Subject: locking air slide for our handling machines

We build pick-and-place machines and need a compact pneumatic linear slide with a built-in holding lock. We expect to buy 600 a year.

The stroke is 150 mm. Some machines need only 100 mm from the same unit, and the fitter must be able to trim both ends. At 6 bar the slide must push and pull 230 N. The supply can rise to 8 bar. It carries a 4 kg tool on top, with its centre 60 mm behind the front face, at 0.4 m/s from end to end. Empty, it should run end to end at 0.8 m/s. The tool must have no play.

On a machine stop the slide must halt where it is. Once parked, it must hold 300 N without air or power, and let go again from 3.5 bar.

Retracted, and without valves, fittings and leads, it must fit in 420 mm length and 120 mm width, with the tool face at most 55 mm above our base plate. Complete, it may weigh 4.5 kg.

Our plate has six M5 threads on one line, in two groups of three at 20 mm pitch. The groups start 100 mm apart. Tools use M6 screws on a 20 mm grid, on top and in front. Both sides locate on 9 mm centring sleeves. Fitters bolt the slide down before air is connected. Air arrives in 6 mm tube, and the cylinder ports should be G1/8. The controller needs a 24 V signal at each end. The hall is dry, with some dust.

We understand that you mill, turn, grind and weld in house, and buy in castings, forgings, extrusions, mouldings, sheet metal, springs, heat treatment and coatings.

---

**What the loads ask for**

The return stroke sets the bore, because the rod takes part of the piston area. A 20 mm bore gives 314 mm² × 0.6 N/mm² = 188 N even on the full side, short of 230 N. A 25 mm bore with a 10 mm rod gives 295 N out and 247 N back at 6 bar, and 393 N and 330 N at 8 bar. Two 16 mm bores with 8 mm rods would be flatter, but pull only 2 × 151 × 0.6 = 181 N.

About 1.6 kg of the slide itself moves. With the 4 kg tool at 0.4 m/s, each end stop takes ½ × 5.6 × 0.4² = 0.45 J. Empty, at 0.8 m/s, it takes ½ × 1.6 × 0.8² = 0.51 J.

**Cylinder beside the guide, not under it**

Stacking the guide on the cylinder gives a narrow slide. But 4.5 mm of wall, the 25 mm bore, about 12 mm for the rail's screw holes and 16.5 mm of guide make 58 mm, over the 55 mm limit. A single line of mounting bolts under its middle would also cross the bore. I put the bore 28 mm to one side and 20 mm below the ball rows. The tool face then lies at 49 mm, and the middle stays free for the bolts.

The price is a yaw moment. At the front stop the thrust and the stop lie 42 mm apart, so 8 bar puts 393 × 0.042 = 16.5 N m on the guide.

**A guide without play**

A plain slide needs clearance. With 0.02 mm over a 110 mm rail, the tool, about 170 mm from the rail's middle when extended, moves 0.03 mm. I use preloaded balls instead: two rows of thirty 4 mm balls, 26 mm apart, between a fixed rail and a carriage that straddles it.

The acetal cage moves half as far as the carriage and overruns the rail, so at least 17 balls a row carry load at either end. Extended, the tool and the carriage make about 7.9 N m, or roughly 21 N on the worst ball. A full-energy stop raises that to an estimated 220 N, still to be tested.

The tracks are pointed arches of 2.12 mm radius that touch at 45 degrees. Rail and carriage are 16MnCr5, milled, case-hardened and ground. Each track has a relief at its root for the grinding wheel. A cage can creep, so a pin in the rail stands between two of its bridges with 1.5 mm to spare at each end and pushes it back. The balls skid when that happens, so they must come from closely graded lots.

**One extrusion for cylinder and frame**

Milled from solid, the body starts as a 3 kg block, of which more than half becomes chips. At 600 a year I choose a 6063 extrusion that already has the bore, the carriage channel, two switch slots and the air passage to the front chamber. The bore is then reamed, honed and anodised. The 2.75 mm wall under a switch slot sees 0.8 × 12.5 / 2.75 = 3.6 MPa.

The rear block is milled from 6061 and brings both G1/8 ports to one side, with a spare port for each in the rear face. The yoke, also milled 6061, joins rod and carriage. Since rod and guide never line up exactly, a flanged bush lets the rod float 0.5 mm each way in the yoke. To float, it needs 0.15 mm of play along the stroke.

**Holding the rod without air**

Trapped air stops the slide but leaks away, so parking needs a mechanical grip. Squeezing the rod between two pads would take 300 / (2 × 0.08) = 1.9 kN, and at 3.5 bar only a piston of more than 80 mm could lift that off directly. Instead, two brass jaws sit on the rod and cock in opposite senses, each on a pivot 16 mm to the side. The load itself tilts its jaw tighter. With a 2.6 mm land this starts at a friction of 2.6 / (2 × 16) = 0.08, and I count on 0.09 for a jaw without the spring's help. A spring of about 32 N between the tails is enough to make them bite.

To release, an 18 mm acetal piston pushes a cone over the tails. It gives 89 N at 3.5 bar, against an estimated 65 N needed. Its own spring lifts it clear when vented.

**Stops that are set from behind**

Both stops are M14 × 1 cartridges with polyurethane buffers. The upper one sits in the rear block and meets a stop plate on the carriage. The lower one rides in that plate and meets a steel block in the body. A key reaches both from the rear. Moving the block back 50 mm gives the 100 mm stroke.

At an estimated 600 N/mm a buffer takes 0.51 J in 1.3 mm, or 2.1 mm with the thrust of 8 bar behind it. The steel face lands at 2.5 mm, before the stop plate reaches the rail (3.5 mm) or the piston the gland (4 mm). Hydraulic absorbers would take more energy, but their oil seals wear. So polyurethane stays.

Stop plate, stop block and cartridge locks are milled from pre-hardened 42CrMo4. The cartridges are turned from 303 stainless, whose adjusting thread needs no plating.

**Air and signals**

Each main port carries a bought flow control valve, a manual exhaust valve, a piloted check valve and a tee for 6 mm tube. On a stop the check valves trap the air, and the machine vents the clamp 0.5 s later, because the clamp parks and does not brake. The rear valve set stands on a port extension, so that the two sets pass each other.

A bought regulator, not in the model yet, goes with each slide. It is fitted ahead of the machine's valves and set to 6 bar, so that the thrust stays below what the clamp is estimated to hold.

A ring magnet in the piston trips two switches in the body's slots. Nothing electric moves. The two leads must be tied clear of the tool.

**Assembly and service**

Gland and clamp go into the body before the rod. Air on the clamp holds it open while rod and piston pass through from the rear. Then come the wiper cap, the rear closure and the rail. The guide is assembled upside down, so that the balls lie in their pockets. Stop block, stop plate, yoke, lower cartridge, rear block and upper cartridge follow, then the switches and valves.

With the slide retracted, six 11 mm holes in the carriage stand over the six mounting bolts. Without air, an M5 × 16 screw in the clamp port frees the rod.

**Check against the brief**

- Stroke 150 mm, or 100 mm, with adjustable ends: met, as the lower buffer stands 150 or 100 mm from its block. Each buffer gives way by another 0.4 to 0.5 mm under 6 bar, and this shifts with pressure.
- 230 N both ways: 295 N out is ample. The 247 N back leaves 17 N for friction and for the regulator's pressure drop, which costs 4 N for each 0.1 bar, so it is to be tested with the regulator in the line.
- 4 kg at 0.4 m/s: 0.45 J, to be tested on the buffers.
- 0.8 m/s empty, end to end: to be tested on the buffers, at 0.51 J. The thrust of 8 bar adds 393 × 0.0021 = 0.83 J. Pressed in by 2.1 mm, a buffer takes up ½ × 600 × 2.1² = 1,320 N mm, or the 1.3 J of both together, still short of the steel face at 2.5 mm. Whether the M5 fittings, with their 2.5 mm bore, pass enough air for this speed has to be worked out.
- No play: missed along the stroke, where a parked tool can shift by the coupling's 0.15 mm. A spring washer in the coupling must take this up; its force has to be worked out, since it also hinders the rod's float. Across the stroke the preloaded guide is to be tested.
- Halt on a machine stop: to be tested, since trapped air is springy. The overrun with the 4 kg tool must be calculated first, and the buyer asked how much is allowed.
- Hold 300 N: missed until a greased rod is sure to hold it. At a friction of 0.08 the jaws hold an estimated 350 N, to be tested. 393 N from 8 bar on one side alone would exceed even that, so the regulator holds the slide's supply at 6 bar, which gives 295 N. A rod wet with grease may still hold less than the thrust. The jaws' land must therefore be shortened until a greased rod holds 300 N in a test and still comes free at 3.5 bar, which may cost wear.
- Release at 3.5 bar: to be tested.
- Size: met, at 380.5 mm long over the upper cartridge, 106 mm wide over the clamp and 49 mm to the tool face, against 420, 120 and 55 mm.
- Mass 4.5 kg: about 4.0 kg estimated, or 4.2 kg with a regulator of about 0.2 kg, to be weighed.
- Plate and tool interfaces, bolting down without air, ports and tube: met, once the second mouth of each tee is plugged or piped on. The bolts stand at 20 mm pitch in two groups that start 100 mm apart, the M6 tool threads lie on a 20 mm grid, and both sides have 9 mm seats for the sleeves.
- End signals: each 24 V switch senses within 4 mm of where the magnet stops. Its range is to be tested.
- Dust: the rod has a wiper, but the ball tracks have only the carriage over them. To be tested.

**Still open**

The model below doesn't have these changes yet.

- Needed before release: jaw land, coupling spring and regulator.

design.py (build123d, millimetres) builds the pieces and their assembly, and ends with product, the parts list, where each made piece names the folder of its shop programs. Its other words: bodies: what moves as one, the first standing still; joins: how the copies of a body hold; joints: a tree, each at 0 in the pose drawn; after: joints that move first; stops: copies that meet at the end of a range; couples: gears, screws, belts and cables; followers: pushed along until they touch; springs: their two ends; cables: drawn only; order: each copy with the way it comes from, and how far; show: about six seconds of the product at work; stands: false if it is held, hung or bolted down; mounted: what a wall, door or bench holds; planet: wheels on a carrier; part_of: the larger machine; in_place: wound, tied or threaded where it sits; carries: the load of its use; yearly: how many are made in a year; spec: the ratings, loads, sizes and flows of such a product; drives: what moves each axis; tools: tool points with their payload. Part 1 of 3:

FILE: design.py
"""Pneumatic mini slide, 25 mm bore, 150 mm stroke, with a rod clamp.

y runs along the stroke from the rear face, x = 0 is the middle of the carriage, z = 0 the mounting face.
Prismatic pieces keep this x and z and count y from their own rear face; round pieces stand on z.
"""
from itertools import product as every
from math import acos, atan2, cos, degrees, hypot, radians, sin, sqrt, tan

from build123d import *


# ---------------------------------------------------------------- standard sizes
G18 = 9.728  # major diameter of G1/8, ISO 228
THREADS = {4: (0.7, 3.3), 5: (0.8, 4.2), 6: (1, 5), 14: (1, 13), G18: (0.907, 8.8)}  # pitch, tap drill
CAP_HEAD = {4: (7, 3), 5: (8.5, 4)}  # ISO 4762: head, key
CLEARANCE = {4: 4.5, 5: 5.5, 6: 6.6}
COUNTERBORE = {4: (7.5, 4.3), 5: (9, 5.3)}
DRILL_POINT = 140
REAM_STOCK, REAM_RUN_OUT, FLAT_RUN_OUT = 0.2, 1, 0.6
LEAD, EDGE = 0.3, 0.3  # lead-in of holes, broken edge
SEAT_D, SEAT_DEPTH = 9, 2.1
SLEEVE_D, SLEEVE_BORE, SLEEVE_L = 8.98, 6.4, 4
GRID = 20
DOWEL_PLAY, DOWEL_GRIP = 0.03, 0.02

# ---------------------------------------------------------------- the drive
STROKE, BORE = 150, 25
BORE_X, BORE_Z = 28, 17
ROD_D = 9.96  # 10 mm rod, with its running clearance

# ---------------------------------------------------------------- outline shared by body and rear block
LEFT, WALL_X, PORT_X, HEIGHT = -34, 33.5, 50, 47.5
FLUTE_Z, FLUTE_W, FLUTE_DEPTH = 43.75, 4.5, 1.3  # 120 degree flute along the port side
FLUTE = [(WALL_X, FLUTE_Z - FLUTE_W / 2), (WALL_X - FLUTE_DEPTH, FLUTE_Z), (WALL_X, FLUTE_Z + FLUTE_W / 2)]
FLOOR_Z, TRENCH_Z, TRENCH_X = 33.3, 15.5, 8  # floors under the carriage and under the stop lug
BLOCK_SCREWS = [(-27, 5.5), (43, 5.5), (14.5, 27.5)]
BLOCK_DOWELS = [(-29.25, 38), (1, 6)]
PASSAGE, PASSAGE_D = (12, 8), 4.2  # carries air to the front chamber

# ---------------------------------------------------------------- rear block
BLOCK_L = 41
BLOCK_LEDGE_Z, SLOPE = 23.5, 7
POCKET_HALF, POCKET_Y, POCKET_R = 24, 21.5, 3.5
WINDOW = [(-23, 16.5), (8, 16.5), (8, 26), (-2, 26), (-11.5, 35.5), (-23, 35.5)]
WINDOW_R = 3.3
PORT_Z, REAR_PORT_Y, FRONT_PORT_Y, PORT_THREAD = 14, 11, 30, 8.5  # G1/8 ports of the rear and the front chamber
REAR_PLUG, FRONT_PLUG = (30, 17), (13.5, 8.5)  # spare G1/8 ports
AIRWAY_D, FRONT_AIRWAY_Z = 4, 11.8
REAR_PLUG_DEPTH, FRONT_PLUG_DEPTH = REAR_PORT_Y + 3, FRONT_PORT_Y + 3
TRANSFER_D, TRANSFER_DEPTH = 8.2, 1.2  # seats of the two 5 x 1.5 O-rings

# ---------------------------------------------------------------- body
BODY_Y, BODY_L = BLOCK_L, 275.5
BODY_END = BODY_Y + BODY_L
LEDGE_Z, CROWN_R, DIE_R = 24.5, 20, 0.5
CHANNEL_HALF, GULLY_X = 24.5, -6.3  # the gully clears the lower cartridge
SLOT_D, SLOT_MOUTH, SLOT_R, SLOT_ANGLES = 4.3, 3.2, 17.4, (57, 32.5)  # C-slots for round 4 mm switches
MOUNT_SEAT_D, MOUNT_SEAT_Z = 10, 9
BASE_THREAD = 10
BLOCK_THREAD = 11
CROSS_Y, CROSS_Z, CROSS_D = 279, 9, 4  # drilling from the port side, through the bore, into the passage
EXPANDER_D, EXPANDER_L = 6, 6.5  # a ball expander shuts the drilling
PASSAGE_END, PASSAGE_SCREW_L = 289, 6  # an M5 screw plug shuts the passage between the drilling and the clamp

# ---------------------------------------------------------------- guide
CARRIAGE_Y, CARRIAGE_L, CARRIAGE_HALF, TOP_Z = 52.5, 274, 24, 49
WEB_Z, LEG_Z, WEB_R = 41.5, 33.8, 0.76
BALL_D, BALL_Z, BALL_PITCH, BALL_COUNT = 4, 37, 6, 30
RAIL_HALF, TRACK_GAP = 12, 2
BALL_X, LEG_X = RAIL_HALF + TRACK_GAP / 2, RAIL_HALF + TRACK_GAP
ARCH_R, CONTACT_ANGLE = 0.53 * BALL_D, 45  # the tracks are pointed arches
PRELOAD = 0.001  # the balls are picked from graded lots to be this much over the tracks; they skid when the cage meets its pin
ARCH_OFFSET = ARCH_R - (BALL_D - PRELOAD) / 2  # from a ball's centre to that of a flank
RELIEF_W, RELIEF_REACH = 1, 2.5  # run-out for the grinding wheel at each track's root, from the balls' centres
FIRST_HOLE = CARRIAGE_L - 5.5
TOOL_HOLES = [FIRST_HOLE - GRID * k for k in (0, 1, 5, 6)]  # M6 with 9 H7 seats
ACCESS_HOLES, ACCESS_D = [FIRST_HOLE - GRID * k for k in (2, 3, 4, 7, 8, 9)], 11
MOUNT_Y = sorted(CARRIAGE_Y + y for y in ACCESS_HOLES)  # M5 through-bolts, each under its access hole with the slide retracted
BASE_THREAD_Y = [MOUNT_Y[0] + GRID * k for k in (-2, -1, 4, 8)]  # M6 in the mounting face
END_SCREWS, END_THREAD = [(side * 17.2, 42.8) for side in (-1, 1)], 13
END_DOWELS = [(side * 9.5, 45) for side in (-1, 1)]
RAIL_Y, RAIL_L, RAIL_Z, RAIL_H = 206, 110, 32.5, 7.5  # a cartridge's steel face lands while the stop plate is 1 short of the rail
RAIL_TOP = RAIL_Z + RAIL_H
RAIL_SCREWS, RAIL_THREAD = [(3, y) for y in (13, 45, 65, 85, 103)], 10.5  # between the mounting bolts
RAIL_BOLT_HOLES = [y - RAIL_Y for y in MOUNT_Y if y > RAIL_Y]
RUN_IN_L, RUN_IN = 3, 0.4  # the tracks deepen at the rail's ends, where the balls enter
TRENCH_END = RAIL_Y - 0.5
CAGE_Y, CAGE_T, CAGE_END = 133, 1.6, 4  # one cage straddles the rail, overruns it and keeps it covered
CAGE_BOTTOM, CAGE_DRAFT, BRIDGE_Z, BRIDGE_T = 34.5, 0.6, RAIL_TOP + 0.25, 1
CAGE_L = 2 * CAGE_END + (BALL_COUNT - 1) * BALL_PITCH
BALL_SPOTS, BALL_POCKET = [CAGE_END + BALL_PITCH * k for k in range(BALL_COUNT)], 4.1
CAGE_PIN_Y, CAGE_PIN_D, CAGE_PIN_L, CAGE_PIN_OUT = CARRIAGE_Y + TOOL_HOLES[1], 3, 6, 1.2  # stands in the rail and stops the cage both ways
CAGE_SPARE = 1.5  # creep that the pin allows at either end of the stroke
CAGE_WINDOW = [CAGE_PIN_Y - CAGE_Y + way * (CAGE_PIN_D / 2 + CAGE_SPARE) - travel for way, travel in ((-1, STROKE / 2), (1, 0))]
BRIDGES = [(14, 22), (CAGE_WINDOW[0] - 10, CAGE_WINDOW[0]), (CAGE_WINDOW[1], CAGE_L)]  # from, to; they leave the mounting bolts free

# ---------------------------------------------------------------- yoke and coupling
YOKE_Y, YOKE_T, YOKE_LEFT, YOKE_RIGHT, YOKE_BOTTOM = CARRIAGE_Y + CARRIAGE_L, 14, -32.5, 49.5, 1
YOKE_CROWN_R, YOKE_R = 20.5, 2.5  # inside corners
YOKE_RECESS_HALF, YOKE_RECESS_L, YOKE_RECESS_DEPTH = 18, 6.5, 0.5
YOKE_HOLES = [(x, z) for x in (-GRID, 0) for z in (12, 12 + GRID)]  # M6 with 9 H7 seats
YOKE_WEB, COUPLING_HOLE, COUPLING_RECESS = 7, 10, 17.5
COUPLING_D, COUPLING_FLANGE_D, COUPLING_FLANGE_T, COUPLING_PLAY = 9, 16, 4.5, 0.15  # floats 0.5 each way across the rod
COUPLING_NECK = YOKE_WEB + COUPLING_PLAY
COUPLING_L = COUPLING_NECK + COUPLING_FLANGE_T
SUNK_HEAD_D, SUNK_HEAD_H = 13.44, 3.72  # ISO 10642 M6
WASHER_D, WASHER_BORE, WASHER_T = 18, 6.4, 1.6  # ISO 7093 M6

# ---------------------------------------------------------------- stops
UPPER_STOP, LOWER_STOP = (0, 38), (-14, 25)
PLATE_L, PLATE_HALF, PLATE_TOP, PLATE_BOTTOM = 20, 22.7, 48.5, 34
PLATE_Y = CARRIAGE_Y - PLATE_L
LUG_X, LUG_Z, LUG_L, LUG_R = 7, 16.3, 13, 3.5  # carries the lower cartridge
CARTRIDGE_D, CARTRIDGE_L, CARTRIDGE_KEY, CARTRIDGE_SOCKET = 14, 70, 6, 7  # M14x1
# The buffer is polyurethane of 98 Shore A, 600 N/mm: 0.51 J takes 1.3 mm, 2.1 mm with the thrust of 8 bar on top, and the steel face lands at 2.5
BUFFER_D, BUFFER_TIP_D, BUFFER_CORE, BUFFER_NOSE = 9.8, 9.5, 3, 2.5
BUFFER_ROOM_D, BUFFER_ROOM = 11, 8  # the pad stands free in this recess and swells into it
STEM_BORE, STEM_D, STEM_L = 7, 7.2, 5
BUFFER_SEAT = BUFFER_ROOM + STEM_L
BEAD_D, BEAD_AT, BEAD_W = 7.8, 2.4, 1.6  # the buffer's bead catches in a groove
BEAD_GROOVE = (BEAD_D, CARTRIDGE_L - BUFFER_SEAT + BEAD_AT - BEAD_W / 2, BEAD_W)
UPPER_STOP_Y, LOWER_STOP_Y = PLATE_Y - BUFFER_NOSE - CARTRIDGE_L, -3
LOCK_R, LOCK_LOBE_R, LOCK_REACH, LOCK_T, LOCK_PLAY, LOCK_THREAD = 8.3, 6, 14.6, 7, 0.3, 10
HEEL_X, HEEL_W, HEEL_H = 9, 2.5, 1  # a rib between ring and screw
LOCK_H = LOCK_T + HEEL_H  # a whole number of pitches, so that the lock's thread runs on in its seat's
UPPER_LOCK_ANGLE, LOWER_LOCK_ANGLE = 6, -10
ANVIL_Y = LOWER_STOP_Y + CARTRIDGE_L + BUFFER_NOSE + STROKE  # the stop block
ANVIL_W, ANVIL_L, ANVIL_H, ANVIL_Z = 17.5, 26, 16.2, 24  # it lies against the gully's outer wall and slides out under the rail
ANVIL_HOLES, ANVIL_PLACES = (6, 20), (0, -50)  # two shoulder screws through the plain side; the second place cuts the stroke to 100
SHOULDER_D, SHOULDER_L, SHOULDER_HEAD_D, SHOULDER_HEAD_H, SHOULDER_THREAD_L = 6, 10, 10, 4.5, 9.5  # ISO 7379 6 x 10, M5
SHOULDER_SEAT_D, SHOULDER_SEAT, SHOULDER_ROOM = 10.5, 4.6, 5.5  # the shoulder stays off the block's floor, so that the head clamps the wall


def lock_screw(stop, angle):
    return stop[0] + LOCK_REACH * cos(radians(angle)), stop[1] + LOCK_REACH * sin(radians(angle))


UPPER_LOCK_SCREW, LOWER_LOCK_SCREW = lock_screw(UPPER_STOP, UPPER_LOCK_ANGLE), lock_screw(LOWER_STOP, LOWER_LOCK_ANGLE)

# ---------------------------------------------------------------- piston, rod and closures
PISTON_D, PISTON_T, DISC_T, PISTON_HOLE, PISTON_FRONT_Y = 24.6, 6.5, 8, 6.1, 106
MAGNET_D, MAGNET_BORE, MAGNET_T = 20, 10, 8  # bonded ferrite: 10 mT at the slots, and side lobes of 1.8 that trip no switch
SPIGOT_D, SPIGOT_L = 9.8, MAGNET_T + 0.1
PISTON_L = SPIGOT_L + PISTON_T
PISTON_Y = PISTON_FRONT_Y - PISTON_L
DISC_Y = PISTON_Y - DISC_T
PISTON_GROOVE = (19, SPIGOT_L + 1.75, 3)  # grooves: floor diameter, start, width
BAND_GROOVE = (22, 1.9, 4.15)
STUB_SEAL_D, STUB_SEAL_DEPTH = 7.6, 1.6  # O-ring 6 x 1
STUB_SEAL_LEAD, STUB_SEAL_ANGLE = 0.7, 20  # lead-in to ISO 3601-2, wider at its mouth than the ring
STUB_SEAL_MOUTH = STUB_SEAL_D + 2 * STUB_SEAL_LEAD * tan(radians(STUB_SEAL_ANGLE))
STUB_D, STUB_L, STUB_THREAD = 6, 31.5, 11
ROD_Y, ROD_END = PISTON_FRONT_Y - STUB_L, YOKE_Y - WASHER_T - COUPLING_PLAY / 2
ROD_L, ROD_THREAD = ROD_END - ROD_Y, 14
ROD_FLATS, ROD_FLATS_L = 9, 5.5
PLUG_D = 24.95  # gland and rear closure in the 25 bore
STATIC_GROOVE_D, STATIC_GROOVE_W = 21.8, 2.5  # O-ring 21.5 x 2
CLOSURE_L, COLLAR_D, COLLAR_T, CLOSURE_RECESS_D, CLOSURE_RECESS = 34, 27, 2, 16, 10
CLOSURE_GROOVE = (STATIC_GROOVE_D, 6, STATIC_GROOVE_W)
GLAND_Y, GLAND_L, GLAND_STEP, GLAND_SEAT_D = 260, 27, 25.2, 26
GLAND_LEAD = 0.45  # the gland stops in the lead-in of its O-ring
GLAND_GROOVE = (STATIC_GROOVE_D, 22.2, STATIC_GROOVE_W)
AIR_GROOVE, GLAND_FLATS = (21, 15.2, 6), 22  # air goes round the gland and along two flats, however it is turned
ROD_HOLE, BUSH_D, BUSH_L = 10.4, 16, 16
ROD_SEAL_SEAT = (14, BUSH_L, 3.15)  # open to the rear; the bush shuts it
CIRCLIP_Y, CIRCLIP_T, CIRCLIP_GROOVE_D, CIRCLIP_GROOVE_W = GLAND_Y + GLAND_L, 1.2, 27.2, 1.3  # DIN 472 26 x 1.2
CAP_SEAT_D, CAP_L, CAP_GRIP = 27, 5.5, 0.05  # carries the wiper in the bore's mouth, ahead of the clamp
WIPER_D, WIPER_CASE, WIPER_L = 16, 3, 4

# ---------------------------------------------------------------- rod clamp; lengths count outward from the rod's axis
CLAMP_Y, CLAMP_SEAT_D, CLAMP_SHANK_D, CLAMP_D = 300, 20, 19.96, 21
CLAMP_FACE_X, CLAMP_FACE_Y = 43.5, 288  # the body's side is cut back round the clamp
CLAMP_FOOT, CLAMP_SHOULDER, CLAMP_END, COVER_T = -19.5, 19, 40, 4
CLAMP_SEAT_DEPTH = CLAMP_FACE_X - BORE_X - CLAMP_FOOT + 0.3  # the clamp finds its place on the rod before it is locked
KEY_AT, KEY_W, KEY_FLOOR, KEY_END = -17.5, 2.6, 9, -15.5  # an M4 dog-point screw clocks and locks the housing in this keyway
DOG_D, DOG_L, KEY_SCREW_L = 2.5, 1.2, 6  # ISO 4028 M4 x 6
TOE_SLOT_W, TOE_SLOT_L, TOE_SLOT_R, TOE_END = 7.2, 13.4, 1.7, -10.5  # clocks the jaws and brings their toes under the pins
CLAMP_BORE, JAW_ROOM_D, NECK_D, NECK_END = 18, 18.2, 17, 17  # the neck carries the spring ring
JAW_ROOM = [(NECK_D, -8.1), (JAW_ROOM_D, -7.5), (JAW_ROOM_D, 14), (NECK_D, 15.7)]
SHIM_BORE, SHIM_D, SHIM_T = 12, 17.9, 1  # DIN 988 12 x 18 x 1, whose outside is d12
COVER_THREAD, COVER_PITCH, COVER_THREAD_L, COVER_CORE = 19, 0.5, 3.1, 18.5
COVER_GROOVE, COVER_SEAL_D = (17.6, COVER_THREAD_L, 1.3), 19.2  # O-ring 17 x 1 under the head
COVER_L = COVER_THREAD_L + COVER_GROOVE[2] + COVER_T
COVER_AT = CLAMP_END + COVER_T - COVER_L
COVER_RECESS_D, COVER_RECESS = 14, 0.6  # lets the air onto the piston
THREAD_RELIEF = 0.8
SPANNER_HOLES, SPANNER_D, SPANNER_DEPTH = [(side * 7.5, 0, COVER_L) for side in (-1, 1)], 2.5, 2.5  # for a pin spanner
JAW_T, JAW_GAP, JAW_HOLE, PIVOT, PIVOT_D, PIVOT_L = 5, 0.4, 10, -16, 3, 16
PIN_MOUTH, PIN_MOUTH_D, PIN_VENT_D = 8.5, 4, 2  # the pins are pressed in flush with their spot faces
JAW_LAND = 2.6  # on this arm it locks itself from a friction of 0.09, and the spring holds 350 N at 0.08
JAW_RELIEF_D, INNER_RELIEF = 10.3, 0.4  # the land lies where the eye is pulled without bending
JAW_TIP, JAW_TIP_HALF, JAW_TIP_T, JAW_STEP, JAW_R = 24.5, 2, 3, 16.4, 2.5
JAW_HALF, JAW_BEVEL, JAW_BEVEL_ANGLE, TOE_HALF, TOE_LEAD = 8.3, 3.6, 30, 3.5, 0.8
JAW_TOE = CLAMP_FOOT + 0.2
JAW_EDGE = [(JAW_TOE, TOE_HALF - TOE_LEAD), (JAW_TOE + TOE_LEAD, TOE_HALF), (-9.3, TOE_HALF), (-4.5, JAW_HALF), (3, JAW_HALF), (7.5, 5), (14, 5), (16.5, JAW_TIP_HALF), (JAW_TIP, JAW_TIP_HALF)]
JAW_Y = (JAW_GAP + JAW_T) / 2
JAW_TILT = degrees(acos(ROD_D / hypot(JAW_HOLE, JAW_LAND)) - atan2(JAW_LAND, JAW_HOLE))  # cocked until both edges bite
JAW_REACH = 3.8  # degrees that a jaw may cock with load, tolerance and wear
SPRING_AT, SPRING_SEAT_D, SPRING_SEAT = 11.8, 6.8, 4
SPRING_D, SPRING_WIRE, SPRING_COILS, SPRING_FREE = 6.5, 0.9, 5.5, 14
SPRING_FITTED = round(JAW_GAP + 2 * SPRING_SEAT + 2 * (SPRING_AT - PIVOT) * sin(radians(JAW_TILT)), 2)
CONE_ANGLE, CONE_DEPTH, TIP_OPEN = 25, 6.8, 2.2  # the two tips together form a cone; its radius at their end
CONE_SLOPE = tan(radians(CONE_ANGLE))
CLAMP_STOP = NECK_END + SHIM_T
CLAMP_TRAVEL = round((JAW_TIP - PIVOT) * sin(radians(JAW_REACH)) / CONE_SLOPE, 1)
CLAMP_PISTON_AT = CLAMP_STOP + CLAMP_TRAVEL  # vented, its own spring holds it on the cover, clear of the jaws
CLAMP_PISTON_D, CLAMP_PISTON_L, BOSS_D, BOSS_L = 17.85, COVER_AT - CLAMP_PISTON_AT, 14.8, 6
CLAMP_GROOVE, CLAMP_RING_L = (12, BOSS_L + 1.3, 3), 2.55  # pneumatic U-cup 18 x 12 x 2.55, whose lips go slack when the port is vented
CONE_MOUTH_D = round(2 * (TIP_OPEN + (JAW_TIP - CLAMP_STOP) * CONE_SLOPE), 2)
CONE_FLOOR_D = CONE_MOUTH_D - 2 * CONE_DEPTH * CONE_SLOPE
RETURN_D, RETURN_WIRE, RETURN_COILS, RETURN_FREE = 17.2, 1, 2, 21.5  # 12 N on the cover, 19 N with the clamp open
RETURN_FITTED = CLAMP_TRAVEL + BOSS_L

# ---------------------------------------------------------------- valves, fittings and switches
RING_T, SOFT_RING_T, STUD_RING_T, MALE_L, AIR_D = 1, 1.5, 0.5, 6, 5
SPACER_L, EXTENSION_L = 4.5, 23.5
BANJO_W, BANJO_D, BANJO_REACH = 16, 16.5, 18.5
BANJO_HEAD, THROTTLE_COLLAR, THROTTLE_D, THROTTLE_L, THROTTLE_SUNK = 5, 2, 5, 4, 0.6
THROTTLE_TOP = BANJO_W + BANJO_HEAD + THROTTLE_COLLAR
THROTTLE_AT, THROTTLE_PITCH = THROTTLE_TOP - THROTTLE_SUNK - THROTTLE_L, 0.5
SEAM_W, SEAM_DEPTH, SEAM_AT = 0.4, 0.3, 1.2  # round both ends of a swivel
OVERRIDE_L, BUTTON_AT, BUTTON_H = 23, 8, 12
SWIVEL_L, SWIVEL_D, INLET_REACH, CHECK_L = 16, 14, 18, 35
REDUCER_L, PILOT_L = 6, 9.5
STUD_L, TEE_BRANCH_AT, TEE_RUN, TEE_BRANCH, FITTING_D = 5, 15.5, 34, 17, 11.5
TEE_RING_T = 1.2  # the metal rim of each mouth
ELBOW_AXIS, ELBOW_REACH = 10.2, 12.5
COLLAR_OUT, COLLAR_RIM_D, TUBE_D = 2.6, 11, 6
SWITCH_D, SWITCH_L, SWITCH_NOSE, SWITCH_RIDGE, SWITCH_TOP = 4.2, 24, 8, 2.9, 2.4
# Each switch senses 1.5 behind the tip of its nose, at y = 242 and 99.5, and is on within 7 of the magnet, which stops at 245.5 and 95.5
FRONT_SWITCH_Y, REAR_SWITCH_Y = 211.5, 130
WIRE_D, M8_PLUG_L = 2.2, 42
TAG_L, TAG_W, TAG_T, TAG_PITCH, TAG_HOLE = 57, 13.5, 1, 43, 3.4

UP, DOWN = (Align.CENTER, Align.CENTER, Align.MIN), (Align.CENTER, Align.CENTER, Align.MAX)
X, Y, Z = Vector(1, 0, 0), Vector(0, 1, 0), Vector(0, 0, 1)


# ================================================================ features
def facing(origin, way, across=None):
    """A place whose z points along way."""
    way = Vector(way).normalized()
    if across is not None:
        across = Vector(across) - way * way.dot(Vector(across))
    return Plane(origin=origin, z_dir=way, x_dir=across).location


def on_end(spots, y):
    """Points (x, z) of the cross-section, at y."""
    return [(x, y, z) for x, z in spots]


def pilot_depth(d, depth):
    return depth + 2.5 * THREADS[d][0]


def point_length(d):
    return d / 2 / tan(radians(DRILL_POINT / 2))


def hole(spots, way, d, depth, lead=0, point=False):
    """Holes from spots along way, with a 45 degree lead-in and a flat floor or the drill's point."""
    with Locations(*[facing(spot, way) for spot in spots]):
        Cylinder(d / 2, depth, align=UP, mode=Mode.SUBTRACT)
        if lead:
            Cone(d / 2 + lead, d / 2, lead, align=UP, mode=Mode.SUBTRACT)
        if point:
            with Locations((0, 0, depth)):
                Cone(d / 2, 0, point_length(d), align=UP, mode=Mode.SUBTRACT)


def tapped(spots, way, d, depth):
    hole(spots, way, THREADS[d][1], pilot_depth(d, depth), point=True)
    hole(spots, way, d, depth)


def dowel_hole(spots, way, d, depth):
    hole(spots, way, round(d - REAM_STOCK, 1), depth + REAM_RUN_OUT, point=True)
    hole(spots, way, d, depth, LEAD)


def counterbored(spots, way, d, through):
    hole(spots, way, CLEARANCE[d], through)
    hole(spots, way, *COUNTERBORE[d])


def half_section(outside, inside=None):
    """Half the section of a round piece, from (diameter, z) points that rise along its outside and its inside."""
    inside = inside or [(0, outside[0][1]), (0, outside[-1][1])]
    with BuildSketch(Plane.XZ, mode=Mode.PRIVATE) as section:
        Polygon(*[(d / 2, z) for d, z in outside + inside[::-1]], align=None)
    return section.sketch


def groove(floor, start, width, mouth):
    revolve(half_section([(max(floor, mouth), start), (max(floor, mouth), start + width)], [(min(floor, mouth), start), (min(floor, mouth), start + width)]), Axis.Z, mode=Mode.SUBTRACT)


def barrel(d, start, end, first=EDGE, last=EDGE):
    """(diameter, z) points of one diameter, with a 45 degree edge at either end; a negative edge opens a bore."""
    return [(d - 2 * first, start)] * bool(first) + [(d, start + abs(first)), (d, end - abs(last))] + [(d - 2 * last, end)] * bool(last)


def hexagon(flats, start, length, turn=0, mode=Mode.ADD):
    """A hexagon along z; one that is added has its corners turned off."""
    with BuildSketch(Plane.XY.offset(start), mode=Mode.PRIVATE) as section:
        RegularPolygon(flats / 2, 6, major_radius=False, rotation=turn)
    prism = extrude(section.sketch, length, mode=Mode.PRIVATE)
    if mode == Mode.ADD:
        corner = 0.06 * flats
        blank = [(0.96 * flats, start), (1.17 * flats, start + corner), (1.17 * flats, start + length - corner), (0.96 * flats, start + length)]
        prism &= revolve(half_section(blank), Axis.Z, mode=Mode.PRIVATE)
    add(prism, mode=mode)


def near(vertices, *spots):
    return [min(vertices, key=lambda v: hypot(v.X - x, v.Y - y)) for x, y in spots]


def crown(radius):
    """Where an arc about the bore leaves the ledge, its middle, and where it meets the wall."""
    return [(BORE_X + sqrt(radius**2 - (LEDGE_Z - BORE_Z) ** 2), LEDGE_Z), round_bore(radius, 45), (WALL_X, BORE_Z + sqrt(radius**2 - (WALL_X - BORE_X) ** 2))]


def round_bore(radius, angle):
    return BORE_X + radius * cos(radians(angle)), BORE_Z + radius * sin(radians(angle))


def flank_centres(side, opens):
    """(x, z) centres of the upper and the lower flank of a track that opens toward the middle (-1) or away from it (1)."""
    return [(side * (BALL_X + opens * ARCH_OFFSET * cos(radians(CONTACT_ANGLE))), BALL_Z + way * ARCH_OFFSET * sin(radians(CONTACT_ANGLE))) for way in (-1, 1)]


def track_section(side, opens):
    with BuildSketch(Plane.XZ, mode=Mode.PRIVATE) as section:
        for centre, mode in zip(flank_centres(side, opens), (Mode.ADD, Mode.INTERSECT)):
            with Locations(centre):
                Circle(ARCH_R, mode=mode)
        with Locations((side * (BALL_X - opens * RELIEF_REACH / 2), BALL_Z)):
            Rectangle(RELIEF_REACH, RELIEF_W)
    return section.sketch


def end_edges(part):
    """The outlines of a prismatic piece's rear and front face."""
    faces = part.faces().filter_by(Plane.XZ).sort_by(Axis.Y)
    return faces[0].outer_wire().edges() + faces[-1].outer_wire().edges()


# ================================================================ sections
def body_section(bore=BORE, bottom=0):
    ledge, middle, wall = crown(CROWN_R)
    channel = [(CHANNEL_HALF, HEIGHT), (CHANNEL_HALF, FLOOR_Z), (GULLY_X, FLOOR_Z), (GULLY_X, TRENCH_Z), (-CHANNEL_HALF, TRENCH_Z), (-CHANNEL_HALF, HEIGHT)]
    with BuildSketch(Plane.XZ, mode=Mode.PRIVATE) as section:
        with BuildLine():
            Polyline(wall, *FLUTE, (WALL_X, HEIGHT), *channel, (LEFT, HEIGHT), (LEFT, bottom), (PORT_X, bottom), (PORT_X, LEDGE_Z), ledge)
            ThreePointArc(ledge, middle, wall)
        make_face()
        fillet(near(section.vertices(), ledge, wall, (WALL_X, HEIGHT), *channel, (LEFT, HEIGHT), (PORT_X, LEDGE_Z)), DIE_R)
        for angle in SLOT_ANGLES:
            with Locations(Location(round_bore(SLOT_R, angle), angle)):
                Circle(SLOT_D / 2, mode=Mode.SUBTRACT)
                Rectangle(SLOT_D, SLOT_MOUTH, align=(Align.MIN, Align.CENTER), mode=Mode.SUBTRACT)
        with Locations((BORE_X, BORE_Z)):
            Circle(bore / 2, mode=Mode.SUBTRACT)
        with Locations(PASSAGE):
            Circle(PASSAGE_D / 2, mode=Mode.SUBTRACT)
    return section.sketch


def rounded(corners, radius, *only):
    """A cross-section through corners, with a radius at all of them or at those named."""
    with BuildSketch(Plane.XZ, mode=Mode.PRIVATE) as section:
        Polygon(*corners, align=None)
        if radius:
            fillet(near(section.vertices(), *(only or corners)), radius)
    return section.sketch


def lock_section(stop=(0, 0), angle=0, play=0):
    big, small = LOCK_R + play, LOCK_LOBE_R + play
    lean = acos((big - small) / LOCK_REACH)
    a, b = (big * cos(lean), big * sin(lean)), (LOCK_REACH + small * cos(lean), small * sin(lean))
    with BuildSketch(Plane.XZ * Location(stop, angle), mode=Mode.PRIVATE) as section:
        with BuildLine():
            ThreePointArc(a, (-big, 0), (a[0], -a[1]))
            Line((a[0], -a[1]), (b[0], -b[1]))
            ThreePointArc((b[0], -b[1]), (LOCK_REACH + small, 0), b)
            Line(b, a)
        make_face()
    return section.sketch


def yoke_section():
    ledge, middle, wall = crown(YOKE_CROWN_R)
    with BuildSketch(Plane.XZ, mode=Mode.PRIVATE) as section:
        with BuildLine():
            Polyline(wall, (WALL_X, TOP_Z), (YOKE_LEFT, TOP_Z), (YOKE_LEFT, YOKE_BOTTOM), (YOKE_RIGHT, YOKE_BOTTOM), (YOKE_RIGHT, LEDGE_Z), ledge)
            ThreePointArc(ledge, middle, wall)
        make_face()
        fillet(near(section.vertices(), ledge, wall), YOKE_R)
    return section.sketch


def yoke_recess():
    with BuildSketch(Plane.XZ.offset(-YOKE_T), mode=Mode.PRIVATE) as section:
        with Locations((0, TOP_Z - YOKE_RECESS_DEPTH + YOKE_R)):
            SlotCenterToCenter(2 * YOKE_RECESS_HALF, 2 * YOKE_R)
    return section.sketch


def plate_section(radius=LUG_R):
    lug = [(-PLATE_HALF, LUG_Z), (LUG_X, LUG_Z), (LUG_X, PLATE_BOTTOM), (PLATE_HALF, PLATE_BOTTOM)]
    return rounded([*lug, (PLATE_HALF, PLATE_TOP), (-PLATE_HALF, PLATE_TOP)], radius, *lug)


def pocket_section(radius=POCKET_R):
    floor = [(-POCKET_HALF, TRENCH_Z), (TRENCH_X, TRENCH_Z), (TRENCH_X, FLOOR_Z), (POCKET_HALF, FLOOR_Z)]
    return rounded([(-POCKET_HALF, HEIGHT + 8), *floor, (POCKET_HALF, HEIGHT + 8)], radius, *floor)


def jaw_section(radius=JAW_R):
    corners = [(x, -z) for x, z in JAW_EDGE] + JAW_EDGE[::-1]
    return rounded(corners, radius, *[(x, side * z) for x, z in JAW_EDGE[2:-1] for side in (-1, 1)])


def toe_slot():
    with BuildSketch(Plane.XY.offset(CLAMP_FOOT), mode=Mode.PRIVATE) as section:
        RectangleRounded(TOE_SLOT_W, TOE_SLOT_L, TOE_SLOT_R)
    return section.sketch


def keyway():
    with BuildSketch(Plane.XZ.offset(CLAMP_D), mode=Mode.PRIVATE) as section:
        with Locations((0, CLAMP_FOOT)):
            SlotCenterToCenter(2 * (KEY_END - CLAMP_FOOT), KEY_W, rotation=90)
    return section.sketch


# ================================================================ prismatic pieces
BLOCK_STEP = [(PORT_X, BLOCK_LEDGE_Z), (WALL_X + SLOPE, BLOCK_LEDGE_Z), (WALL_X, BLOCK_LEDGE_Z + SLOPE)]
BASE_SEATS = [(0, y - BODY_Y, 0) for y in (*MOUNT_Y, *BASE_THREAD_Y)]
ANVIL_SEATS = [(LEFT, ANVIL_Y + place + y - BODY_Y, ANVIL_Z) for place in ANVIL_PLACES for y in ANVIL_HOLES]
RAIL_THREADS = [(x, RAIL_Y + y - BODY_Y, RAIL_Z) for x, y in RAIL_SCREWS]
BLOCK_DOWEL_D, BLOCK_DOWEL_L, END_DOWEL_D, END_DOWEL_L = 4, 12, 3, 10
TRENCH_R, CROSS_MOUTH, CROSS_L = 6.5, (PORT_X, CROSS_Y - BODY_Y, CROSS_Z), PORT_X - PASSAGE[0] + 1
KEY_SCREW, KEY_THREAD = (BORE_X + KEY_AT, BORE_Z), BODY_END - CLAMP_Y - KEY_FLOOR + 1
PASSAGE_THREAD = PASSAGE_SCREW_L + 1.5


def make_body():
    with BuildPart() as body:
        extrude(body_section(), BODY_L, dir=Y)
        # room for the stop lug, and the rail's seat against a shoulder
        with BuildSketch(Plane.XY.offset(TRENCH_Z)) as trench:
            Polygon((LOWER_STOP[0], 0), (TRENCH_X, 0), (TRENCH_X, TRENCH_END + TRENCH_R - BODY_Y), (LOWER_STOP[0], TRENCH_END + TRENCH_R - BODY_Y), align=None)
            fillet(near(trench.vertices(), (TRENCH_X, BODY_L)), TRENCH_R)
        extrude(amount=HEIGHT, mode=Mode.SUBTRACT)
        with Locations((RAIL_HALF, 0, RAIL_Z)):
            Box(2 * RAIL_HALF, BODY_L, HEIGHT, align=(Align.MAX, Align.MIN, Align.MIN), mode=Mode.SUBTRACT)
        tapped(RAIL_THREADS, -Z, 4, RAIL_THREAD)
        # the stop block's two places
        hole(ANVIL_SEATS, X, SHOULDER_D + DOWEL_PLAY, -CHANNEL_HALF - LEFT)
        hole(ANVIL_SEATS, X, SHOULDER_SEAT_D, SHOULDER_SEAT)
        hole([(LEFT + SHOULDER_SEAT, y, z) for _, y, z in ANVIL_SEATS], X, SHOULDER_D + DOWEL_PLAY, 1, LEAD)
        # mounting face
        hole(BASE_SEATS[: len(MOUNT_Y)], Z, CLEARANCE[5], HEIGHT)
        hole([(0, y - BODY_Y, MOUNT_SEAT_Z) for y in MOUNT_Y], Z, MOUNT_SEAT_D, HEIGHT)
        tapped(BASE_SEATS[len(MOUNT_Y) :], Z, 6, BASE_THREAD)
        hole(BASE_SEATS, Z, SEAT_D, SEAT_DEPTH, LEAD)
        # rear end
        hole([(BORE_X, 0, BORE_Z)], Y, COLLAR_D, COLLAR_T)
        hole([(BORE_X, COLLAR_T, BORE_Z)], Y, BORE, 1, 0.5)
        tapped(on_end(BLOCK_SCREWS, 0), Y, 5, BLOCK_THREAD)
        dowel_hole(on_end(BLOCK_DOWELS, 0), Y, BLOCK_DOWEL_D - DOWEL_GRIP, BLOCK_DOWEL_L / 2)
        # front end: the seats of gland, circlip and wiper cap, and the clamp's cross bore
        hole([(BORE_X, BODY_L, BORE_Z)], -Y, CAP_SEAT_D, CAP_L, LEAD)
        hole([(BORE_X, BODY_L, BORE_Z)], -Y, GLAND_SEAT_D, BODY_END - GLAND_Y - GLAND_STEP)
        hole([(BORE_X, BODY_L - CAP_L, BORE_Z)], -Y, GLAND_SEAT_D, 1, 0.15)
        hole([(BORE_X, GLAND_Y + GLAND_STEP - BODY_Y, BORE_Z)], -Y, BORE, 1, GLAND_LEAD)
        hole([(BORE_X, CIRCLIP_Y - BODY_Y, BORE_Z)], Y, CIRCLIP_GROOVE_D, CIRCLIP_GROOVE_W)
        with Locations((CLAMP_FACE_X, CLAMP_FACE_Y - BODY_Y, 0)):
            Box(PORT_X, BODY_L, HEIGHT, align=Align.MIN, mode=Mode.SUBTRACT)
        hole([(CLAMP_FACE_X, CLAMP_Y - BODY_Y, BORE_Z)], -X, CLAMP_SEAT_D, CLAMP_SEAT_DEPTH, LEAD)
        tapped(on_end([KEY_SCREW], BODY_L), -Y, 4, KEY_THREAD)
        # air to the front chamber
        hole(on_end([PASSAGE], BODY_L), -Y, CLEARANCE[5], BODY_END - PASSAGE_END, point=True)
        hole(on_end([PASSAGE], PASSAGE_END - BODY_Y), -Y, 5, PASSAGE_THREAD)
        hole([CROSS_MOUTH], -X, CROSS_D, CROSS_L)
        hole([CROSS_MOUTH], -X, EXPANDER_D, EXPANDER_L)
    return body.part


def make_rear_block():
    with BuildPart() as block:
        with BuildSketch(Plane.XZ):
            Polygon((LEFT, 0), (PORT_X, 0), *BLOCK_STEP, *FLUTE, (WALL_X, HEIGHT), (LEFT, HEIGHT), align=None)
        extrude(amount=BLOCK_L, dir=Y)
        extrude(pocket_section().moved(Pos(Y=POCKET_Y)), BLOCK_L, dir=Y, mode=Mode.SUBTRACT)
        extrude(rounded(WINDOW, WINDOW_R), POCKET_Y, dir=Y, mode=Mode.SUBTRACT)
        # upper stop and its lock
        extrude(lock_section(UPPER_STOP, UPPER_LOCK_ANGLE, LOCK_PLAY), LOCK_H, dir=Y, mode=Mode.SUBTRACT)
        hole(on_end([UPPER_STOP], 0), Y, CARTRIDGE_D, POCKET_Y)
        tapped(on_end([UPPER_LOCK_SCREW], LOCK_H), Y, 4, LOCK_THREAD)
        counterbored(on_end(BLOCK_SCREWS, 0), Y, 5, BLOCK_L)
        dowel_hole(on_end(BLOCK_DOWELS, BLOCK_L), -Y, BLOCK_DOWEL_D + DOWEL_PLAY, BLOCK_DOWEL_L / 2 + 1)
        # each side port meets its spare port, which leads on to the body
        for plug, depth, port_y, z, outlet in (REAR_PLUG, REAR_PLUG_DEPTH, REAR_PORT_Y, PORT_Z, (BORE_X, BORE_Z)), (FRONT_PLUG, FRONT_PLUG_DEPTH, FRONT_PORT_Y, FRONT_AIRWAY_Z, PASSAGE):
            tapped([(PORT_X, port_y, PORT_Z)], -X, G18, PORT_THREAD)
            hole([(PORT_X, port_y, z)], -X, AIRWAY_D, PORT_X - plug[0], point=True)
            hole(on_end([plug], 0), Y, G18, PORT_THREAD)
            hole(on_end([plug], 0), Y, THREADS[G18][1], depth, point=True)
            hole(on_end([outlet], BLOCK_L), -Y, AIRWAY_D, BLOCK_L - depth + 1)
            hole(on_end([outlet], BLOCK_L), -Y, TRANSFER_D, TRANSFER_DEPTH)
    return block.part


def make_carriage():
    with BuildPart() as carriage:
        with BuildSketch(Plane.XZ) as section:
            Polygon((-CARRIAGE_HALF, LEG_Z), (-LEG_X, LEG_Z), (-LEG_X, WEB_Z), (LEG_X, WEB_Z), (LEG_X, LEG_Z), (CARRIAGE_HALF, LEG_Z), (CARRIAGE_HALF, TOP_Z), (-CARRIAGE_HALF, TOP_Z), align=None)
            fillet(near(section.vertices(), (-LEG_X, WEB_Z), (LEG_X, WEB_Z)), WEB_R)
        extrude(amount=CARRIAGE_L, dir=Y)
        for side in (-1, 1):
            extrude(track_section(side, -1), CARRIAGE_L, dir=Y, mode=Mode.SUBTRACT)
        chamfer(carriage.faces().sort_by(Axis.Z)[-1].edges(), EDGE)
        hole([(0, y, TOP_Z) for y in ACCESS_HOLES], -Z, ACCESS_D, TOP_Z - WEB_Z, LEAD)
        hole([(0, y, TOP_Z) for y in TOOL_HOLES], -Z, 6, TOP_Z - WEB_Z)
        hole([(0, y, TOP_Z) for y in TOOL_HOLES], -Z, SEAT_D, SEAT_DEPTH, LEAD)
        for y, way in (0, Y), (CARRIAGE_L, -Y):
            tapped(on_end(END_SCREWS, y), way, 5, END_THREAD)
            dowel_hole(on_end(END_DOWELS, y), way, END_DOWEL_D - DOWEL_GRIP, END_DOWEL_L / 2)
    return carriage.part


def make_rail():
    with BuildPart() as rail:
        with Locations((0, 0, RAIL_Z)):
            Box(2 * RAIL_HALF, RAIL_L, RAIL_H, align=(Align.CENTER, Align.MIN, Align.MIN))
        for side in (-1, 1):
            extrude(track_section(side, 1), RAIL_L, dir=Y, mode=Mode.SUBTRACT)
        for side, (end, way) in every((-1, 1), ((0, 1), (RAIL_L, -1))):
            with BuildSketch(Plane.XZ.offset(-end)):
                with Locations((side * (BALL_X - RUN_IN), BALL_Z)):
                    Circle(BALL_D / 2 - 0.02)
            extrude(amount=2 * RUN_IN_L, dir=(side * RUN_IN, way * RUN_IN_L, 0), mode=Mode.SUBTRACT)
        counterbored([(x, y, RAIL_TOP) for x, y in RAIL_SCREWS], -Z, 4, RAIL_H)
        hole([(0, y, RAIL_TOP) for y in RAIL_BOLT_HOLES], -Z, MOUNT_SEAT_D, RAIL_H)
        hole([(0, CAGE_PIN_Y - RAIL_Y, RAIL_TOP)], -Z, CAGE_PIN_D, CAGE_PIN_L - CAGE_PIN_OUT, LEAD)
    return rail.part


def make_ball_cage():
    """Two combs, tied over the rail by three bridges. A pocket is open below, and its slits are narrower than the ball."""
    inner, outer, top, lean = BALL_X - CAGE_T / 2, BALL_X + CAGE_T / 2, BRIDGE_Z + BRIDGE_T, (BRIDGE_Z - CAGE_BOTTOM) * tan(radians(CAGE_DRAFT))
    comb = [(inner + lean, CAGE_BOTTOM), (outer - lean, CAGE_BOTTOM), (outer, BRIDGE_Z), (outer - WEB_R / 2, top), (inner, top), (inner, BRIDGE_Z)]
    with BuildPart() as cage:
        with BuildSketch(Plane.XZ):
            Polygon(*comb, align=None)
            mirror(about=Plane.YZ)
        extrude(amount=CAGE_L, dir=Y)
        for start, end in BRIDGES:
            with Locations((0, start, BRIDGE_Z)):
                Box(2 * inner, end - start, BRIDGE_T, align=(Align.CENTER, Align.MIN, Align.MIN))
        with BuildSketch(Plane.XZ, mode=Mode.PRIVATE) as pin:
            SlotCenterPoint((0, -BALL_D / 2), (0, 0), BALL_POCKET)
            split(bisect_by=Plane.YZ)
        pocket = revolve(pin.sketch, Axis.Z, mode=Mode.PRIVATE)
        with Locations(*[(side * BALL_X, y, BALL_Z) for side in (-1, 1) for y in BALL_SPOTS]):
            add(pocket, mode=Mode.SUBTRACT)
    return cage.part


def make_yoke():
    with BuildPart() as yoke:
        extrude(yoke_section(), YOKE_T, dir=Y)
        chamfer(end_edges(yoke), EDGE)
        extrude(yoke_recess(), YOKE_RECESS_L, mode=Mode.SUBTRACT)
        counterbored(on_end(END_SCREWS, YOKE_T), -Y, 5, YOKE_T)
        dowel_hole(on_end(END_DOWELS, 0), Y, END_DOWEL_D + DOWEL_PLAY, END_DOWEL_L / 2 + 1)
        hole(on_end(YOKE_HOLES, YOKE_T), -Y, 6, YOKE_T)
        hole(on_end(YOKE_HOLES, YOKE_T), -Y, SEAT_D, SEAT_DEPTH, LEAD)
        hole([(BORE_X, YOKE_T, BORE_Z)], -Y, COUPLING_HOLE, YOKE_T)
        hole([(BORE_X, YOKE_T, BORE_Z)], -Y, COUPLING_RECESS, YOKE_T - YOKE_WEB, LEAD)
    return yoke.part


def make_stop_plate():
    with BuildPart() as plate:
        extrude(plate_section(), PLATE_L, dir=Y)
        chamfer(end_edges(plate), EDGE)
        with Locations((0, 0, PLATE_BOTTOM)):  # rebate for the lock
            Box(2 * PLATE_HALF, PLATE_L - LUG_L, PLATE_BOTTOM, align=(Align.CENTER, Align.MIN, Align.MAX), mode=Mode.SUBTRACT)
        counterbored(on_end(END_SCREWS, 0), Y, 5, PLATE_L)
        dowel_hole(on_end(END_DOWELS, PLATE_L), -Y, END_DOWEL_D + DOWEL_PLAY, END_DOWEL_L / 2 + 1)
        hole(on_end([LOWER_STOP], 0), Y, CARTRIDGE_D, PLATE_L)
        hole(on_end([LOWER_LOCK_SCREW], 0), Y, 4, PLATE_L)
    return plate.part


def make_stop_block():
    """x = 0 lies on the gully's wall, z = 0 on the screws."""
    seats = [(0, y, 0) for y in ANVIL_HOLES]
    with BuildPart() as block:
        Box(ANVIL_W, ANVIL_L, ANVIL_H, align=(Align.MIN, Align.MIN, Align.CENTER))
        chamfer(block.faces().filter_by(Plane.YZ).edges(), EDGE)
        hole(seats, X, 5, ANVIL_W)
        hole(seats, X, round(SHOULDER_D - REAM_STOCK, 1), SHOULDER_ROOM + FLAT_RUN_OUT)
        hole(seats, X, SHOULDER_D + DOWEL_PLAY, SHOULDER_ROOM, 0.6)
    return block.part


def make_cartridge_lock():
    """It rocks on its heel: the screw lifts the ring, which draws the cartridge onto the flanks that take the blow, as a lock nut does."""
    with BuildPart() as lock:
        extrude(lock_section(), LOCK_H, dir=Y)
        chamfer(lock.faces().sort_by(Axis.Y)[0].edges(), EDGE)
        with Locations((HEEL_X, LOCK_T, 0)):
            Box(HEEL_X + LOCK_R, HEEL_H, 2 * LOCK_R, align=(Align.MAX, Align.MIN, Align.CENTER), mode=Mode.SUBTRACT)
        with Locations((HEEL_X + HEEL_W, LOCK_T, 0)):
            Box(LOCK_REACH, HEEL_H, 2 * LOCK_R, align=(Align.MIN, Align.MIN, Align.CENTER), mode=Mode.SUBTRACT)
        hole([(0, 0, 0)], Y, CARTRIDGE_D, LOCK_T)
        counterbored([(LOCK_REACH, 0, 0)], Y, 4, LOCK_T)
    return lock.part


def make_clamp_jaw():
    """x outward from the rod, +y away from the other jaw."""
    face, root = JAW_T / 2, TIP_OPEN + (JAW_TIP - JAW_STEP) * CONE_SLOPE
    with BuildPart() as jaw:
        extrude(jaw_section(), face, both=True)
        with BuildSketch(Plane.YZ):  # the eye clears the housing's bore as it cocks
            Polygon((face - JAW_BEVEL, JAW_HALF), (face, JAW_HALF - JAW_BEVEL * tan(radians(JAW_BEVEL_ANGLE))), (face, JAW_HALF), align=None)
            mirror(about=Plane.XZ)
        extrude(amount=JAW_STEP, both=True, mode=Mode.SUBTRACT)
        with Locations((JAW_STEP, JAW_TIP_T - face, 0)):  # the tail clears the spring ring
            Box(JAW_TIP, JAW_T, JAW_TIP, align=(Align.MIN, Align.MIN, Align.CENTER), mode=Mode.SUBTRACT)
        with BuildSketch(Pos(JAW_TIP, -JAW_Y)):  # the tip lies in the piston's cone
            Polygon((0, TIP_OPEN), (0, root), (JAW_STEP - JAW_TIP, root), align=None)
        revolve(axis=Axis((0, -JAW_Y, 0), X), mode=Mode.SUBTRACT)
        hole([(0, -face, 0)], Y, JAW_HOLE, JAW_T)  # both edges of the land stay sharp, to bite
        hole([(0, -face, 0)], Y, JAW_RELIEF_D, INNER_RELIEF)
        hole([(0, face, 0)], -Y, JAW_RELIEF_D, JAW_T - INNER_RELIEF - JAW_LAND, LEAD)
        hole([(SPRING_AT, -face, 0)], Y, SPRING_SEAT_D, SPRING_SEAT)
        for side in (-1, 1):
            hole([(PIVOT, 0, side * TOE_HALF)], -side * Z, PIVOT_D + 0.1, TOE_HALF, LEAD)
    return jaw.part


# ================================================================ round pieces: (diameter, z) along the outside and the inside
ROD_OUTSIDE = barrel(STUB_D, 0, STUB_L, 0.7, 0) + barrel(ROD_D, STUB_L, ROD_L, 0.2, 0)[:-1] + [(ROD_D, ROD_L - 1.8), (ROD_D - 1, ROD_L)]
PISTON_OUTSIDE = barrel(SPIGOT_D, 0, SPIGOT_L, last=0) + barrel(PISTON_D, SPIGOT_L, PISTON_L)
PISTON_INSIDE = barrel(PISTON_HOLE, 0, PISTON_L - STUB_SEAL_DEPTH, 0, 0) + barrel(STUB_SEAL_D, PISTON_L - STUB_SEAL_DEPTH, PISTON_L - STUB_SEAL_LEAD, 0, 0) + [(STUB_SEAL_MOUTH, PISTON_L)]
DISC_OUTSIDE = barrel(PISTON_D, 0, DISC_T)
CLOSURE_OUTSIDE = barrel(COLLAR_D - 0.2, 0, COLLAR_T, last=0) + barrel(PLUG_D, COLLAR_T, CLOSURE_L, 0, 0.8)
GLAND_OUTSIDE = barrel(PLUG_D, 0, GLAND_STEP, 0.8, 0)[:-1] + barrel(GLAND_SEAT_D - 0.05, GLAND_STEP - GLAND_LEAD, GLAND_L, 0.5, 0.2)
SEAL_END = BUSH_L + ROD_SEAL_SEAT[2]
GLAND_INSIDE = barrel(BUSH_D, 0, BUSH_L, -0.5, 0) + barrel(ROD_SEAL_SEAT[0], BUSH_L, SEAL_END, -LEAD, 0) + barrel(ROD_HOLE, SEAL_END, GLAND_L, 0, 0)
CAP_OUTSIDE = barrel(CAP_SEAT_D + CAP_GRIP, 0, CAP_L, 0.2, 0.2)
CAP_INSIDE = barrel(ROD_HOLE + 0.6, 0, CAP_L - WIPER_L, 0, 0) + barrel(WIPER_D, CAP_L - WIPER_L, CAP_L, 0, -0.5)

COUPLING_OUTSIDE = barrel(COUPLING_D, 0, COUPLING_NECK, last=0) + barrel(COUPLING_FLANGE_D, COUPLING_NECK, COUPLING_L, 0)
COUPLING_INSIDE = [(WASHER_BORE, 0), (WASHER_BORE, COUPLING_L - (SUNK_HEAD_D - WASHER_BORE) / 2), (SUNK_HEAD_D, COUPLING_L)]
CARTRIDGE_OUTSIDE = barrel(CARTRIDGE_D, 0, CARTRIDGE_L, 0.7, 0.7)
SLEEVE_OUTSIDE = barrel(SLEEVE_D, 0, SLEEVE_L)
HOUSING_OUTSIDE = barrel(CLAMP_SHANK_D, CLAMP_FOOT, CLAMP_SHOULDER, 1, 0) + barrel(CLAMP_D, CLAMP_SHOULDER, CLAMP_END, 0.2, 0.2)
HOUSING_THREAD_AT, HOUSING_THREAD_END = COVER_AT - 0.4 - THREAD_RELIEF, COVER_AT + COVER_THREAD_L
HOUSING_CYLINDER = [(CLAMP_BORE, NECK_END), (CLAMP_BORE, HOUSING_THREAD_AT - 0.6), (COVER_CORE, HOUSING_THREAD_AT)]
HOUSING_MOUTH = barrel(COVER_SEAL_D, HOUSING_THREAD_END, CLAMP_END, 0, -0.2)
HOUSING_INSIDE = [(0, CLAMP_FOOT), (0, TOE_END), (NECK_D, TOE_END), *JAW_ROOM, (NECK_D, NECK_END), *HOUSING_CYLINDER, *barrel(COVER_THREAD, HOUSING_THREAD_AT, HOUSING_THREAD_END, 0, 0), *HOUSING_MOUTH]
PIN_MOUTHS = [(PIN_MOUTH, side * JAW_Y, PIVOT) for side in (-1, 1)]
COVER_OUTSIDE = barrel(COVER_THREAD, 0, COVER_L - COVER_T, 0.4, 0) + barrel(CLAMP_D, COVER_L - COVER_T, COVER_L, 0.2, 0.6)
CLAMP_PISTON_OUTSIDE = barrel(BOSS_D, 0, BOSS_L, last=0) + barrel(CLAMP_PISTON_D, BOSS_L, CLAMP_PISTON_L, 0.2)
CLAMP_PISTON_INSIDE = [(CONE_MOUTH_D, 0), (CONE_FLOOR_D, CONE_DEPTH), (0, CONE_DEPTH), (0, CLAMP_PISTON_L)]
SOCKET_PILOT, SOCKET_PILOT_DEPTH = CARTRIDGE_KEY, CARTRIDGE_SOCKET + 2


def make_piston_rod():
    with BuildPart() as rod:
        revolve(half_section(ROD_OUTSIDE), Axis.Z)
        tapped([(0, 0, ROD_L)], -Z, 6, ROD_THREAD)
        with Locations(*[(0, side * (ROD_FLATS + ROD_D) / 2, ROD_L) for side in (-1, 1)]):
            Box(ROD_D, ROD_D, ROD_FLATS_L, align=DOWN, mode=Mode.SUBTRACT)
    return rod.part


def make_piston():
    with BuildPart() as piston:
        revolve(half_section(PISTON_OUTSIDE, PISTON_INSIDE), Axis.Z)
        groove(*PISTON_GROOVE, BORE)
    return piston.part


def make_piston_disc():
    with BuildPart() as disc:
        revolve(half_section(DISC_OUTSIDE), Axis.Z)
        hole([(0, 0, 0)], Z, PISTON_HOLE, DISC_T)
        groove(*BAND_GROOVE, BORE)
    return disc.part


def make_rear_closure():
    with BuildPart() as closure:
        revolve(half_section(CLOSURE_OUTSIDE), Axis.Z)
        groove(*CLOSURE_GROOVE, BORE)
        hole([(0, 0, 0)], Z, AIRWAY_D, CLOSURE_L)
        hole([(0, 0, CLOSURE_L)], -Z, CLOSURE_RECESS_D, CLOSURE_RECESS)
    return closure.part


def make_gland():
    with BuildPart() as gland:
        revolve(half_section(GLAND_OUTSIDE, GLAND_INSIDE), Axis.Z)
        groove(*GLAND_GROOVE, BORE)
        groove(*AIR_GROOVE, BORE)
        with Locations(*[(side * (GLAND_FLATS + BORE) / 2, 0, 0) for side in (-1, 1)]):
            Box(BORE, BORE, AIR_GROOVE[1], align=UP, mode=Mode.SUBTRACT)
    return gland.part


def make_wiper_cap():
    with BuildPart() as cap:
        revolve(half_section(CAP_OUTSIDE, CAP_INSIDE), Axis.Z)
    return cap.part


def make_coupling_bush():
    with BuildPart() as bush:
        revolve(half_section(COUPLING_OUTSIDE, COUPLING_INSIDE), Axis.Z)
    return bush.part


def make_stop_cartridge():
    with BuildPart() as cartridge:
        revolve(half_section(CARTRIDGE_OUTSIDE), Axis.Z)
        hole([(0, 0, CARTRIDGE_L)], -Z, BUFFER_ROOM_D, BUFFER_ROOM)
        hole([(0, 0, CARTRIDGE_L - BUFFER_ROOM)], -Z, STEM_BORE, STEM_L, LEAD)
        groove(*BEAD_GROOVE, STEM_BORE - 1)
        hole([(0, 0, 0)], Z, SOCKET_PILOT, SOCKET_PILOT_DEPTH, 0.5, point=True)
        hexagon(CARTRIDGE_KEY, 0, CARTRIDGE_SOCKET, mode=Mode.SUBTRACT)
    return cartridge.part


def make_buffer():
    length = BUFFER_SEAT + BUFFER_NOSE
    with BuildPart() as buffer:
        bead = [(STEM_D, BEAD_AT - BEAD_W / 2), (BEAD_D, BEAD_AT), (STEM_D, BEAD_AT + BEAD_W / 2)]
        pad = [(STEM_D, STEM_L), (BUFFER_D, STEM_L), (BUFFER_TIP_D, length)]
        revolve(half_section([(STEM_D - 1.2, 0), (STEM_D, 0.6), *bead, *pad], [(BUFFER_CORE + 0.3, 0), (BUFFER_CORE, length)]), Axis.Z)
        fillet(buffer.faces().sort_by(Axis.Z)[-1].outer_wire().edges(), 0.5)
    return buffer.part


def make_centring_sleeve():
    with BuildPart() as sleeve:
        revolve(half_section(SLEEVE_OUTSIDE), Axis.Z)
        hole([(0, 0, 0)], Z, SLEEVE_BORE, SLEEVE_L)
    return sleeve.part


def make_clamp_housing():
    """The rod runs along y, the pivot pins along x."""
    with BuildPart() as housing:
        revolve(half_section(HOUSING_OUTSIDE, HOUSING_INSIDE), Axis.Z)
        hole([(0, -CLAMP_D, 0)], Y, ROD_HOLE, 2 * CLAMP_D)
        extrude(toe_slot(), TOE_END - CLAMP_FOOT, mode=Mode.SUBTRACT)
        extrude(keyway(), CLAMP_D - KEY_FLOOR, dir=Y, mode=Mode.SUBTRACT)
        hole(PIN_MOUTHS, X, PIN_MOUTH_D, CLAMP_D)
        hole(PIN_MOUTHS, -X, round(PIVOT_D - REAM_STOCK, 1), PIVOT_L + FLAT_RUN_OUT)
        hole(PIN_MOUTHS, -X, PIVOT_D - DOWEL_GRIP, PIVOT_L, LEAD)
        hole(PIN_MOUTHS, -X, PIN_VENT_D, CLAMP_D)
    return housing.part


def make_clamp_cover():
    with BuildPart() as cover:
        revolve(half_section(COVER_OUTSIDE), Axis.Z)
        groove(*COVER_GROOVE, COVER_THREAD)
        hole([(0, 0, 0)], Z, COVER_RECESS_D, COVER_RECESS)
        hole([(0, 0, 0)], Z, 5, COVER_L)  # M5 port; without air, an M5 x 16 screw run in here opens the clamp
        hole(SPANNER_HOLES, -Z, SPANNER_D, SPANNER_DEPTH, point=True)
    return cover.part


def make_clamp_piston():
    with BuildPart() as piston:
        revolve(half_section(CLAMP_PISTON_OUTSIDE, CLAMP_PISTON_INSIDE), Axis.Z)
        groove(*CLAMP_GROOVE, CLAMP_BORE)
    return piston.part


def make_clamp_spring():
    return make_ring(SPRING_D - 2 * SPRING_WIRE, SPRING_D, SPRING_FITTED)


def make_return_spring():
    return make_ring(RETURN_D - 2 * RETURN_WIRE, RETURN_D, RETURN_FITTED)


# ================================================================ standard parts
def make_ring(bore, d, length):
    with BuildPart() as ring:
        Cylinder(d / 2, length, align=UP)
        hole([(0, 0, 0)], Z, bore, length)
    return ring.part


def make_cap_screw(d, length):
    head, key = CAP_HEAD[d]
    with BuildPart() as screw:
        revolve(half_section(barrel(d, -length, 0, 0.12 * d, 0) + barrel(head, 0, d, 0, 0.09 * d)), Axis.Z)
        hexagon(key, 0.45 * d, d, mode=Mode.SUBTRACT)
    return screw.part


def make_countersunk_screw(length):
    with BuildPart() as screw:
        revolve(half_section([*barrel(6, -length, -SUNK_HEAD_H, 0.6, 0), (SUNK_HEAD_D, 0)]), Axis.Z)
        hexagon(4, -2.6, 3, mode=Mode.SUBTRACT)
    return screw.part
